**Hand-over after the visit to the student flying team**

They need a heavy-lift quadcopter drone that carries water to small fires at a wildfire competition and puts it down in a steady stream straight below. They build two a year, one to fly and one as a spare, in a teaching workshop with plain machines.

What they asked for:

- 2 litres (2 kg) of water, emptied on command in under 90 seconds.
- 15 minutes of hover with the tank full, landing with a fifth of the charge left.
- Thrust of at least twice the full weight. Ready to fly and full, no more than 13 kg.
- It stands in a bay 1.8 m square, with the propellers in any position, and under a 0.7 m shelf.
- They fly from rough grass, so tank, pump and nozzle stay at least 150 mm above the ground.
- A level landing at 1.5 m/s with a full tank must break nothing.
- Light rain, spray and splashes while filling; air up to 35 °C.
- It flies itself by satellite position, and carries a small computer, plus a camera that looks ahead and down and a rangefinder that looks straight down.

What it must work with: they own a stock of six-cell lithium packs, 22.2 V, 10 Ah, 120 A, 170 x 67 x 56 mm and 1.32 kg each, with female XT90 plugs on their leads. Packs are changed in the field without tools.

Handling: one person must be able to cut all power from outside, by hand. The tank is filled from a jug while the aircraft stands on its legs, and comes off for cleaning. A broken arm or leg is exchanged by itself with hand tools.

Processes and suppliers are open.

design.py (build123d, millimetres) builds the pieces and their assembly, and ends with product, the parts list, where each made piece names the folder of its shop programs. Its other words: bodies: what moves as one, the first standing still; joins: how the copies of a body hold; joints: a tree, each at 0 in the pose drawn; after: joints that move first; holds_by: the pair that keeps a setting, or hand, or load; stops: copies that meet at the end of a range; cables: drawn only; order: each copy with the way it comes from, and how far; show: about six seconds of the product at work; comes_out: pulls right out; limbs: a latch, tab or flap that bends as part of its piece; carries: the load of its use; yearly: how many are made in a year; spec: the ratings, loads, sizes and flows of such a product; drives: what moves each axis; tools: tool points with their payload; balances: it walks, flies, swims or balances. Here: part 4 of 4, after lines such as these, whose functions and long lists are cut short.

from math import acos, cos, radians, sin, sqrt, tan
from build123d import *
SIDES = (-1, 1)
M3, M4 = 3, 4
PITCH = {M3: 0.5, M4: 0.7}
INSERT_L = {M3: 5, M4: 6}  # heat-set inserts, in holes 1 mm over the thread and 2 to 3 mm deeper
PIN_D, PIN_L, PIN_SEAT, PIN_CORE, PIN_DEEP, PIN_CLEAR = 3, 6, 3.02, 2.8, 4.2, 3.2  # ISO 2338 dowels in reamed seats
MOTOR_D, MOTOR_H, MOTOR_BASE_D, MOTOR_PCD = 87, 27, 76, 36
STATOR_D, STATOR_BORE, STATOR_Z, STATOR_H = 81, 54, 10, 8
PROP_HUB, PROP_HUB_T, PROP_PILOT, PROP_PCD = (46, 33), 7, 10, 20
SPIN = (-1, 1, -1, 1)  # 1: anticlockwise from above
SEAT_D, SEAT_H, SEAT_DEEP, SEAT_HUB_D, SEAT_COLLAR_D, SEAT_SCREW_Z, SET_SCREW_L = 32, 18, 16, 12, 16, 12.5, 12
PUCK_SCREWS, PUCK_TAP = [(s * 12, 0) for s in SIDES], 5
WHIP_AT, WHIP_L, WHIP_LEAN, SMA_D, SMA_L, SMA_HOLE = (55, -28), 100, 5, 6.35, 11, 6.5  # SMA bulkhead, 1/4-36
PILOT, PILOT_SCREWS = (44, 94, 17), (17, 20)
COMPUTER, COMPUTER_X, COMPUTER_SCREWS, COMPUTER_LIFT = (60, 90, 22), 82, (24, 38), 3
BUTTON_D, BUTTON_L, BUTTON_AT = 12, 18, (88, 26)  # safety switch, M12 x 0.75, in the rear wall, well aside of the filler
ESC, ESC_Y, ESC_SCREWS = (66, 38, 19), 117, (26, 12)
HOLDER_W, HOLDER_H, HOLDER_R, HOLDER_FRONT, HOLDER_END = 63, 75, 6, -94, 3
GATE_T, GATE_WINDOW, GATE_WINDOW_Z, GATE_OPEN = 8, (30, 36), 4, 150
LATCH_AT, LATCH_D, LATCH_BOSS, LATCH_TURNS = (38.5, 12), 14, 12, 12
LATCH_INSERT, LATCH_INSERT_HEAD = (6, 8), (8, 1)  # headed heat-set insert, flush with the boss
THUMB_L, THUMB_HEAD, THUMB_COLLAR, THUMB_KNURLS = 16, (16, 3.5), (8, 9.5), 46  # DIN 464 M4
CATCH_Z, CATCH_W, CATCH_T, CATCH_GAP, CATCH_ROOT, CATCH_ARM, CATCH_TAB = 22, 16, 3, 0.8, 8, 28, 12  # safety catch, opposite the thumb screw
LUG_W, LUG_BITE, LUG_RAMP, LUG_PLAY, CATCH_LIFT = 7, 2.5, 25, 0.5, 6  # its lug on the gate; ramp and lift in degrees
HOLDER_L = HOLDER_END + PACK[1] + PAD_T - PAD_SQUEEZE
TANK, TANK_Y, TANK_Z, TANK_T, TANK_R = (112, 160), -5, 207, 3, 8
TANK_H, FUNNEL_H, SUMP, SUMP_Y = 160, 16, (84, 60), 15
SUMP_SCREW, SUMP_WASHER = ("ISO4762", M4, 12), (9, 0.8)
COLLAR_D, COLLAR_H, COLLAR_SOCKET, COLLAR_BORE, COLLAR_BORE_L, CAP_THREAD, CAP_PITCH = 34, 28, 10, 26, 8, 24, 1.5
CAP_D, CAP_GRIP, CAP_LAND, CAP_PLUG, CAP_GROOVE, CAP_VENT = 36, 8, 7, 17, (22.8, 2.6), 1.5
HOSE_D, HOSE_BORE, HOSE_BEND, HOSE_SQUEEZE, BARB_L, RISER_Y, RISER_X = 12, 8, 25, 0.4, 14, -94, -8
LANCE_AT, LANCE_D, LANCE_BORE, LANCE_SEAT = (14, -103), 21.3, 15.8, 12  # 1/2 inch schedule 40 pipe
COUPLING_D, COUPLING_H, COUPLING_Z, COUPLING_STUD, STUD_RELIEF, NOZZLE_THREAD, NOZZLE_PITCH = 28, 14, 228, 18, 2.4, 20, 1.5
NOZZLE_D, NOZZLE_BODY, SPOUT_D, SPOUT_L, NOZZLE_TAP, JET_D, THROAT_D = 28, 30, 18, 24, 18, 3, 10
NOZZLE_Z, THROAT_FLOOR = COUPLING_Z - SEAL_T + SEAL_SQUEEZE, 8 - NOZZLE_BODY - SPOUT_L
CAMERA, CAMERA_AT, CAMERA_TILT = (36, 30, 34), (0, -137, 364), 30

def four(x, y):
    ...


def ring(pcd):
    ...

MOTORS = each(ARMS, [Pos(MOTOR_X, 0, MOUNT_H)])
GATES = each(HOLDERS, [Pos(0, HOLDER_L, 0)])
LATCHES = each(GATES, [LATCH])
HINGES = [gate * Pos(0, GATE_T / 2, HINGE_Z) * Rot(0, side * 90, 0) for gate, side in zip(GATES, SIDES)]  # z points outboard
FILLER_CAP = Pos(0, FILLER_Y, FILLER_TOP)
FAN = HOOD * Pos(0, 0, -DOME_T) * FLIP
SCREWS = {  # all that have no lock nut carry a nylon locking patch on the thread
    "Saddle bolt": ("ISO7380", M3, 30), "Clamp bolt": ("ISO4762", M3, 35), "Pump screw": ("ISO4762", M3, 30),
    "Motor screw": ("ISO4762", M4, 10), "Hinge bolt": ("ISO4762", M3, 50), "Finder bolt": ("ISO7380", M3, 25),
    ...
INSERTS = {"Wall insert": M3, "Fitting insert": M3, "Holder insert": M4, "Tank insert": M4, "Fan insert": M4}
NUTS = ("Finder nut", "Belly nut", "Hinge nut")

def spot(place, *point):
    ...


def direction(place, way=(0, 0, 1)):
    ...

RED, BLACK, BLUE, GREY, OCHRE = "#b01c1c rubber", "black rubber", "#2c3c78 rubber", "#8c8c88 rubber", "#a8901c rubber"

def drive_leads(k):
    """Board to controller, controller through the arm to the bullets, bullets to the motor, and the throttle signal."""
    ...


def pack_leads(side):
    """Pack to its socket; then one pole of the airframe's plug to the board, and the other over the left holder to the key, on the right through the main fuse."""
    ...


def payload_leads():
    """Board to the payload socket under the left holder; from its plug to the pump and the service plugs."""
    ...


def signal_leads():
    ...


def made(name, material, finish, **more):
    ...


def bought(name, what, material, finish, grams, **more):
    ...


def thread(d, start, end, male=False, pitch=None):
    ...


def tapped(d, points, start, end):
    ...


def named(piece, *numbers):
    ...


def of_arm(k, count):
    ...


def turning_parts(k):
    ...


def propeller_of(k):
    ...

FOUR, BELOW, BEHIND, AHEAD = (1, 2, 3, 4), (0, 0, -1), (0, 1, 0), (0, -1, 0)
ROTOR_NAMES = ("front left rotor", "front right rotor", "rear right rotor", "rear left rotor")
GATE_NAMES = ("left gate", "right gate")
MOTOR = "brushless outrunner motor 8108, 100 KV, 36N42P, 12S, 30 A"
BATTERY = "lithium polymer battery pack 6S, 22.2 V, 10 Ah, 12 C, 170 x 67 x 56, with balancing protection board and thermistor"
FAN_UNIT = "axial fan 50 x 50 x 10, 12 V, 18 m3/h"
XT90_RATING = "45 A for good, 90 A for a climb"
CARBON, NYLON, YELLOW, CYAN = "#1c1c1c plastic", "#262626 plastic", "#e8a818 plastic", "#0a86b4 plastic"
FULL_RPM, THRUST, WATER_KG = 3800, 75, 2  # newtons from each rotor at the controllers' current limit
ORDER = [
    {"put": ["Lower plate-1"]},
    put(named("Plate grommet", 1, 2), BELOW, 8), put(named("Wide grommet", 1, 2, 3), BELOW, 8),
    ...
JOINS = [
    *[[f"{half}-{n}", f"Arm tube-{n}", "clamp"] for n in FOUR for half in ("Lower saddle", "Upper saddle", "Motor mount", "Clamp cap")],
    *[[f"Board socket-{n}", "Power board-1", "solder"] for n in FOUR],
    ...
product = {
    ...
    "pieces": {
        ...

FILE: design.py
        **made("Sump", "PA12", NYLON), **made("Lance", "PVC", CARBON), **made("Nozzle seal", "silicone", "#d8d8d0 rubber"),
        **made("Filler collar", "PVC", NYLON, threads=[thread(CAP_THREAD, (0, 0, -COLLAR_BORE_L), (0, 0, COLLAR_SOCKET - COLLAR_H), False, CAP_PITCH)]),
        **made("Filler cap", "acetal (POM)", NYLON, threads=[thread(CAP_THREAD, (0, 0, -CAP_LAND - STUD_RELIEF), (0, 0, -CAP_PLUG), True, CAP_PITCH)]),
        **made("Lance coupling", "PVC", CYAN, threads=[thread(NOZZLE_THREAD, (0, 0, -STUD_RELIEF), (0, 0, -COUPLING_STUD), True, NOZZLE_PITCH)]),
        **made("Nozzle", "PVC", CYAN, threads=[thread(NOZZLE_THREAD, (0, 0, 0), (0, 0, -NOZZLE_TAP), False, NOZZLE_PITCH)]),
        **bought("Arm tube", "roll-wrapped carbon fibre tube 18 x 14, 455 long, supplied cut, chamfered and drilled", "carbon fibre", CARBON, 71),
        **bought("Leg tube", "roll-wrapped carbon fibre tube 12 x 8, 405 long", "carbon fibre", CARBON, 39),
        **bought("Mast", "carbon fibre tube 8 x 6, 98 long, supplied cut and drilled", "carbon fibre", CARBON, 3.4),
        **bought("Leg sleeve", "adhesive-lined heat-shrink sleeve 19 mm", "rubber", BLACK, 1),
        **bought("Motor base", MOTOR, "aluminium 7075", "black anodised", 45, threads=tapped(M4, ring(MOTOR_PCD), 0, 7)),
        **bought("Stator core", MOTOR, "silicon steel", "steel", 72), **bought("Stator coils", MOTOR, "copper", "copper", 52),
        **bought("Bearing outer", MOTOR, "bearing steel", "steel", 4.5), **bought("Bearing inner", MOTOR, "bearing steel", "steel", 2.5),
        **bought("Motor bell", MOTOR, "aluminium 7075", "black anodised", 33, threads=tapped(M3, ring(PROP_PCD), MOTOR_H, MOTOR_H - 5.4)),
        **bought("Magnet ring", MOTOR, "steel and neodymium", "black paint", 52), **bought("Magnet retainer", MOTOR, "aluminium", "#b98a1e paint", 6),
        **bought("Shaft cap", MOTOR, "aluminium", "aluminium", 1.5),
        **bought("Propeller CW", "carbon propeller 28 x 9.2, clockwise", "carbon fibre", "#26261f plastic", 85),
        **bought("Propeller CCW", "carbon propeller 28 x 9.2, anticlockwise", "carbon fibre", "#26261f plastic", 85),
        **bought("Bullet set", "3.5 mm bullet connectors, three sleeved pairs, 45 A", "brass", "#c02424 plastic", 6),
        **bought("Bullet wrap", "heat-shrink sleeve 16 mm", "rubber", BLACK, 0.6),
        **bought("Puck", "GNSS receiver with compass, 5 V, 51 mm puck", "ABS", CARBON, 32, threads=tapped(M3, PUCK_SCREWS, 0, PUCK_TAP)),
        **bought("Fan frame", FAN_UNIT, "pbt, glass-filled", "black plastic", 13.9),
        **bought("Fan rotor", FAN_UNIT, "pbt, glass-filled, on a steel ring magnet", "dark grey plastic", 9.6),
        **bought("Whip aerial", "900 MHz whip aerial on an SMA bulkhead", "TPE and brass", CARBON, 14, threads=[thread(SMA_D, (0, 0, 0), (0, 0, -SMA_L), True, 0.706)]),
        **bought("Whip washer", "large or penny washer ISO7093 M6, 18 x 1.6, zinc steel", "mild steel", "zinc steel", 2.79),
        **bought("Whip nut", "SMA bulkhead nut 1/4-36", "brass", "brass", 0.5, threads=[thread(SMA_D, (0, 0, 0), (0, 0, 2.5), False, 0.706)]),
        **bought("Stub aerial", "2.4 GHz sleeve aerial with its end cap", "plastic", CARBON, 1),
        **bought("Damper", "silicone damping ball, 13 x 10, for 6 mm holes", "silicone", "#3868b0 rubber", 1, flexible=True),
        **bought("Flight controller", "autopilot with three IMUs and barometer on its carrier, two power inputs with selector, 5 V 3 W", "ABS", "#e06a10 plastic", 75, threads=tapped(M3, four(*PILOT_SCREWS), 0, 7)),
        **bought("Computer", "companion computer in a finned case, XT30 power inlet, 5 V 15 W with what its USB port feeds", "aluminium", "black anodised", 135, threads=tapped(M3, four(*COMPUTER_SCREWS), 0, 7)),
        **bought("Computer plug", "XT30 cable connector, 15 A", "PA66 and brass", YELLOW, 1),
        **bought("Computer spacer", "aluminium round spacer M3 x 3, plain, outside 6", "aluminium", "aluminium", 0.16),
        **bought("Heat pad", "self-adhesive thermal gap pad 36 x 60 x 3.5, 3 W/mK", "silicone", GREY, 20),
        **bought("Radio", "900 MHz telemetry radio, 5 V 4 W", "aluminium", "#606468 paint", 25),
        **bought("Receiver", "2.4 GHz pilot's receiver, 5 V", "ABS", CARBON, 10),
        **bought("Signal plug", "keyed latching plug, 1.25 mm pitch", "PA66", "white plastic", 0.3),
        **bought("Arming button", "safety push button M12 x 0.75, momentary, 5 V", "PA66", CARBON, 2.5, threads=[thread(BUTTON_D, (0, 0, 0), (0, 0, -10), True, 0.75)]),
        **bought("Button nut", "thin brass nut M12 x 0.75", "brass", "nickel", 1.4, threads=[thread(BUTTON_D, (0, 0, 0), (0, 0, 3), False, 0.75)]),
        **bought("Wide grommet", "rubber grommet for a 16 mm hole, 16 x 12, 2 mm panel", "rubber", BLACK, 1.44, flexible=True),
        **bought("Mast grommet", "rubber grommet for a 10 mm hole, 10 x 7, 1.5 mm panel", "rubber", BLACK, 0.68, flexible=True),
        **bought("Plate grommet", "rubber grommet for a 12 mm hole, 12 x 8, 2 mm panel", "rubber", BLACK, 0.95, flexible=True),
        **bought("Dome grommet", "split sealing grommet for a 12 mm hole and a 3 mm lead, 1.5 mm panel", "rubber", BLACK, 1.2, flexible=True),
        **bought("Lead clip", "nylon P-clip 4 mm, 10 wide, M4, black", "PA6", "black plastic", 0.55, flexible=True),
        **bought("Camera", "USB aiming camera, 5 V 2 W", "ABS", "#141414 plastic", 48, threads=[thread(M3, (s * CAMERA[0] / 2, 0, 0), (s * (CAMERA[0] / 2 - 6), 0, 0)) for s in SIDES]),
        **bought("Rangefinder", "lidar rangefinder, 8 m, 5 V", "ABS", "#141414 plastic", 6),
        **bought("Standoff", "hexagon standoff M3 x 10, female-female, 5.5 across flats, brass", "brass", "brass", 1.76, threads=tapped(M3, [(0, 0)], 0, 5) + tapped(M3, [(0, 0)], 10, 5)),
        **bought("Board socket", "XT60PW-F board socket, 45 A", "PA66 and brass", YELLOW, 4),
        **bought("Controller plug", "XT60 plug, 45 A", "PA66 and brass", YELLOW, 3.5),
        **bought("Speed controller", "brushless speed controller 60 A, 12S, sensorless, finned, sealed to IP55, with a settable current limit", "aluminium", "black anodised", 73, threads=tapped(M3, four(*ESC_SCREWS), 0, 8)),
        **bought("Pack socket", f"XT90 female socket, {XT90_RATING}", "PA66 and brass", YELLOW, 8),
        **bought("Pack plug", f"XT90 male plug, {XT90_RATING}", "PA66 and brass", YELLOW, 8),
        **bought("Key socket", f"XT90 male half on the link between the packs, {XT90_RATING}", "PA66 and brass", YELLOW, 8),
        **bought("Arming key", f"XT90-S female anti-spark loop key, the main disconnect switch, {XT90_RATING}", "PA66 and brass", YELLOW, 9),
        **bought("Service plug", "XT30(2+2) four-pole cable socket, two poles of 15 A and two for signals", "PA66 and brass", "#d88a18 plastic", 1.5),
        **bought("Service boot", "adhesive-lined heat-shrink sleeve 16 mm, 4 to 1", "rubber", BLACK, 0.8),
        **bought("Payload socket", "MR30 three-pole cable socket, short, 15 A", "PA66 and brass", "#d88a18 plastic", 1.2),
        **bought("Payload plug", "MR30 three-pole cable plug, 15 A", "PA66 and brass", "#d88a18 plastic", 1.2),
        **bought("Gate screw", "knurled thumb screw M4 x 16, with collar, head 16 x 9.5", "stainless steel 303", "stainless steel", 9, threads=[thread(M4, (0, 0, 0), (0, 0, -THUMB_L), True)]),
        **bought("Gate insert", "headed brass heat-set insert M4 x 8, knurl 6, head 8 x 1", "brass", "brass", 1.3, threads=[thread(M4, (0, 0, 0), (0, 0, -LATCH_INSERT[1]))]),
        **bought("Pack liner", "self-adhesive foam tape 10 x 2, 250 long", "foam", BLACK, 0.5),
        **bought("Strainer", "push-on suction strainer for a 10 mm inlet, 0.4 mm mesh", "PP", "white plastic", 1),
        **bought("Fuse holder", "in-line fuse holder with a 2 A fuse", "PA66", CARBON, 4),
        **bought("Pack", BATTERY, "lithium cells", "#101010 plastic", 1320), **bought("Pack panel", BATTERY, "PC", "#b4b4ae plastic", 0.7),
        **bought("Main fuse", "covered fuse holder with a bolt-down MIDI fuse, 70 A 58 V", "PA66 and copper", CARBON, 32),
        **bought("Pump", "water pump 12 V 18 W, 2 l/min at 0.5 bar, with speed signal", "PA66", "#161616 plastic", 95),
        **bought("Drip valve", "push-in check valve 10 x 12, opens at 0.07 bar", "acetal (POM)", "white plastic", 0.9),
        **bought("Riser hose", "silicone hose 8 x 12", "silicone", BLACK, 14, tube=HOSE_D),
        **bought("Outlet clip", "spring band hose clip for a 12 mm hose, red", "spring steel", "#a01820 paint", 2.4, flexible=True),
        **bought("Head clip", "spring band hose clip for a 12 mm hose, black", "spring steel", "black paint", 2.4, flexible=True),
        **bought("Sump gasket", "silicone O-ring 134 x 3, 50 Shore A", "silicone", BLACK, 3.5),
        **bought("Sump screw", "socket cap screw M4 x 12 with captive washer 9 x 0.8 and locking patch, blackened stainless", "stainless steel 304", "blackened steel", 2.3,
                 threads=[thread(M4, (0, 0, 0), (0, 0, SUMP_WASHER[1] - SUMP_SCREW[2]), True)]),
        "Cap ring": {"bought": "ORING 22.5x2", "material": "rubber EPDM"}, "Pump ring": {"bought": "ORING 11x1.5", "material": "rubber EPDM"},
        "Valve ring": {"bought": "ORING 7.5x1.5", "material": "rubber EPDM"}, "Keeper ring": {"bought": "ORING 3.5x1.5", "material": "rubber EPDM"},
        "Dowel": {"bought": f"ISO2338 {PIN_D}x{PIN_L}", "finish": "stainless steel"},
        **{name: {"bought": f"{standard} M{d}x{length}", "finish": "blackened steel" if name in ("Motor screw", "Propeller screw") else "stainless steel"}
           for name, (standard, d, length) in SCREWS.items()},
        **{name: {"bought": f"INSERT M{d}x{INSERT_L[d]}"} for name, d in INSERTS.items()},
        **{name: {"bought": "ISO10511 M3", "finish": "stainless steel"} for name in NUTS},
        "Set screw": {"bought": f"ISO4026 M3x{SET_SCREW_L}", "finish": "stainless steel"},  # not magnetic, under the compass
    },
    "bodies": {"frame": ["Lower plate-1"],
               **{name: turning_parts(k) + [propeller_of(k), f"Propeller washer-{k + 1}"] + named("Propeller screw", *of_arm(k, 4)) for k, name in enumerate(ROTOR_NAMES)},
               **{name: [f"Pack gate-{n}", f"Gate pad-{n}", f"Keeper ring-{n}"] for n, name in enumerate(GATE_NAMES, 1)},
               **{f"{name} screw": [f"Gate screw-{n}"] for n, name in enumerate(GATE_NAMES, 1)}, "fan": ["Fan rotor-1"]},
    "joins": JOINS,
    "joints": [*[{"name": name, "type": "hinge", "on": "frame", "moves": name, "at": list(spot(motor, 0, 0, STATOR_Z)), "axis": direction(motor)}
                 for name, motor in zip(ROTOR_NAMES, MOTORS)],
               *[{"name": name, "type": "hinge", "on": "frame", "moves": name, "at": list(HINGES[k].position), "axis": [-1, 0, 0], "range": [0, GATE_OPEN],
                  "after": {f"{name} screw": 360 * LATCH_TURNS, f"{name} catch": CATCH_LIFT}, "holds_by": [f"Gate screw-{k + 1}", f"Pack gate-{k + 1}"]} for k, name in enumerate(GATE_NAMES)],
               # Once off its thread, a thumb screw hangs in its gate by the keeper ring.
               *[{"name": f"{name} screw", "type": "screw", "on": "frame", "comes_out": True, "moves": f"{name} screw", "at": list(latch.position), "axis": list(BEHIND),
                  "pitch": PITCH[M4], "range": [0, 360 * LATCH_TURNS]} for name, latch in zip(GATE_NAMES, LATCHES)],
               {"name": "fan", "type": "hinge", "on": "frame", "moves": "fan", "at": list(FAN.position), "axis": direction(FAN)}],
    "stops": [stop for n, name in enumerate(GATE_NAMES, 1) for stop in (
        *[{"joint": name, "at": angle, "between": [f"Pack gate-{n}", f"Pack holder-{n}"]} for angle in (0, GATE_OPEN)],
        {"joint": f"{name} screw", "at": 0, "between": [f"Gate screw-{n}", f"Pack gate-{n}"]})],
    "limbs": [{"name": f"{name} catch", "of": f"Pack holder-{n}", "axis": [0, 0, 1], "range": [0, CATCH_LIFT],
               "at": list(spot(GATES[n - 1], -HOLDER_W / 2 - CATCH_GAP - CATCH_T / 2, CATCH_GAP - CATCH_ARM, CATCH_Z)),
               "box": [[-HOLDER_W, HOLDER_L - CATCH_ARM + 2 * CATCH_GAP, CATCH_Z - CATCH_W], [-(HOLDER_W + CATCH_GAP) / 2, HOLDER_L + 2 * CATCH_TAB, CATCH_Z + CATCH_W]]}
              for n, name in enumerate(GATE_NAMES, 1)],
    # Direct drive, 0.095 N m an ampere: 16 A in the coils for good, 25 A at full thrust, where the controller's limit holds it.
    "drives": [{"joint": name, "by": [f"Stator coils-{k + 1}", f"Magnet ring-{k + 1}"], "rated": 1.5, "peak": 2.3, "speed": FULL_RPM * 6, "brake": False}
               for k, name in enumerate(ROTOR_NAMES)],
    "tools": [{"on": "Tank-1", "at": [0, TANK_Y, TANK_Z + TANK_H / 2], "payload_kg": WATER_KG}],
    "balances": True,
    # Rails
    #   44.4 V, 29 A in hover with a full tank and 89 A at full thrust: two 6S packs in series, XT90 plugs, 10 AWG leads, to the power board's shunt.
    #     The link between the packs runs through the 70 A main fuse, which carries 105 A for 90 s, and the arming key: pulling the key cuts every drive.
    #     Packs and key have female halves and the airframe three male ones, so the key can't be put on a pack.
    #   5 V A, 1.7 A of 5: a converter for the flight controller alone (which feeds puck, radio, receiver and rangefinder), to its first power input.
    #   5 V B, 3 A of 5: a second converter. Computer (which feeds the camera) behind a 4 A fuse, and the flight controller's backup input.
    #     The computer's lead is four 22 AWG cores, from an XH socket (two 3 A contacts a pole) to an XT30 (15 A): the fuse is the weakest link.
    #   12 V, 2.6 A of 5: a third converter. Fan behind a 0.5 A fuse; payload behind a 3 A fuse and a blocking diode, so that nothing feeds back.
    # Loads
    #   Each motor: its own 60 A controller, set to draw 22 A at most, XT60 and 12 AWG in, three 14 AWG phases through the arm, throttle lead from the flight controller.
    #     No encoder and no brake: the controller senses and slows the rotor through its coils.
    #   Pump, 1.5 A: an AUX output of the flight controller, 3.3 V on a lead of its own, works the board's logic-level transistor; it stops without a signal.
    #   Payload plug, outside: 12 V, the pump's return and ground. With it pulled and four screws out, the tank comes off, and bares the main fuse.
    #   Service plugs, hanging behind the pump: the left one carries 12 V through its in-line fuse, ground and the pump's speed signal with its return; the right one lies across the pump, to run it on the bench.
    #     Each core has a pole of its own: the signal's return is the pump's switched minus, and never joins ground.
    #   Fan, 0.1 A: draws air in at the nose vents and, over their baffles, at the wall slots; past the controllers, up through the deck, across the avionics and out under its hood.
    #     9 m3/h and the two plates carry off 64 W at about 14 K over the outside air.
    #   Arming button, puck, rangefinder, receiver, radio and computer: each a lead to a socket of the flight controller.
    "cables": [*[cable for k in range(4) for cable in drive_leads(k)], *pack_leads(-1), *pack_leads(1), *payload_leads(), *signal_leads()],
    "order": ORDER,
    "show": [{"move": {name: SPIN[k] * turns[k] * 360 for k, name in enumerate(ROTOR_NAMES)}, "seconds": seconds, "steady": True}
             for turns, seconds in (((1, 1, 1, 1), 1.5), ((4, 4, 4, 4), 1.5), ((7, 7, 8, 8), 1.5), ((11, 10, 12, 11), 1.5))],
    "carries": [{"on": ["Tank-1"], "newtons": WATER_KG * 9.81}],
    "spec": {
        "grams": 8500,
        "size": [None, None, 614], "volts": 44.4, "watts": 1270, "run_hours": 0.28,  # in hover with a full tank, to a reserve of a fifth
        # A landing at 1.5 m/s, 15 g: a quarter of the full aircraft on each foot, the tank, the packs; then full thrust
        "loads": [*[{"on": f"Foot-{n}", "newtons": 430, "way": [0, 0, 1]} for n in FOUR], {"on": "Tank-1", "newtons": 400, "way": list(BELOW)},
                  *[{"on": f"Pack-{n}", "newtons": 200, "way": list(BELOW)} for n in (1, 2)],
                  *[{"on": f"Motor base-{k + 1}", "newtons": THRUST, "way": direction(motor), "at": list(motor.position)} for k, motor in enumerate(MOTORS)]],
        "flows": [{"of": "water", "bar": 0.5, "in": list(spot(FILLER_CAP, 0, 0, -CAP_PLUG - 4)), "out": [*LANCE_AT, NOZZLE_Z - NOZZLE_BODY - SPOUT_L + 2], "bore": 2.5}],
    },
}
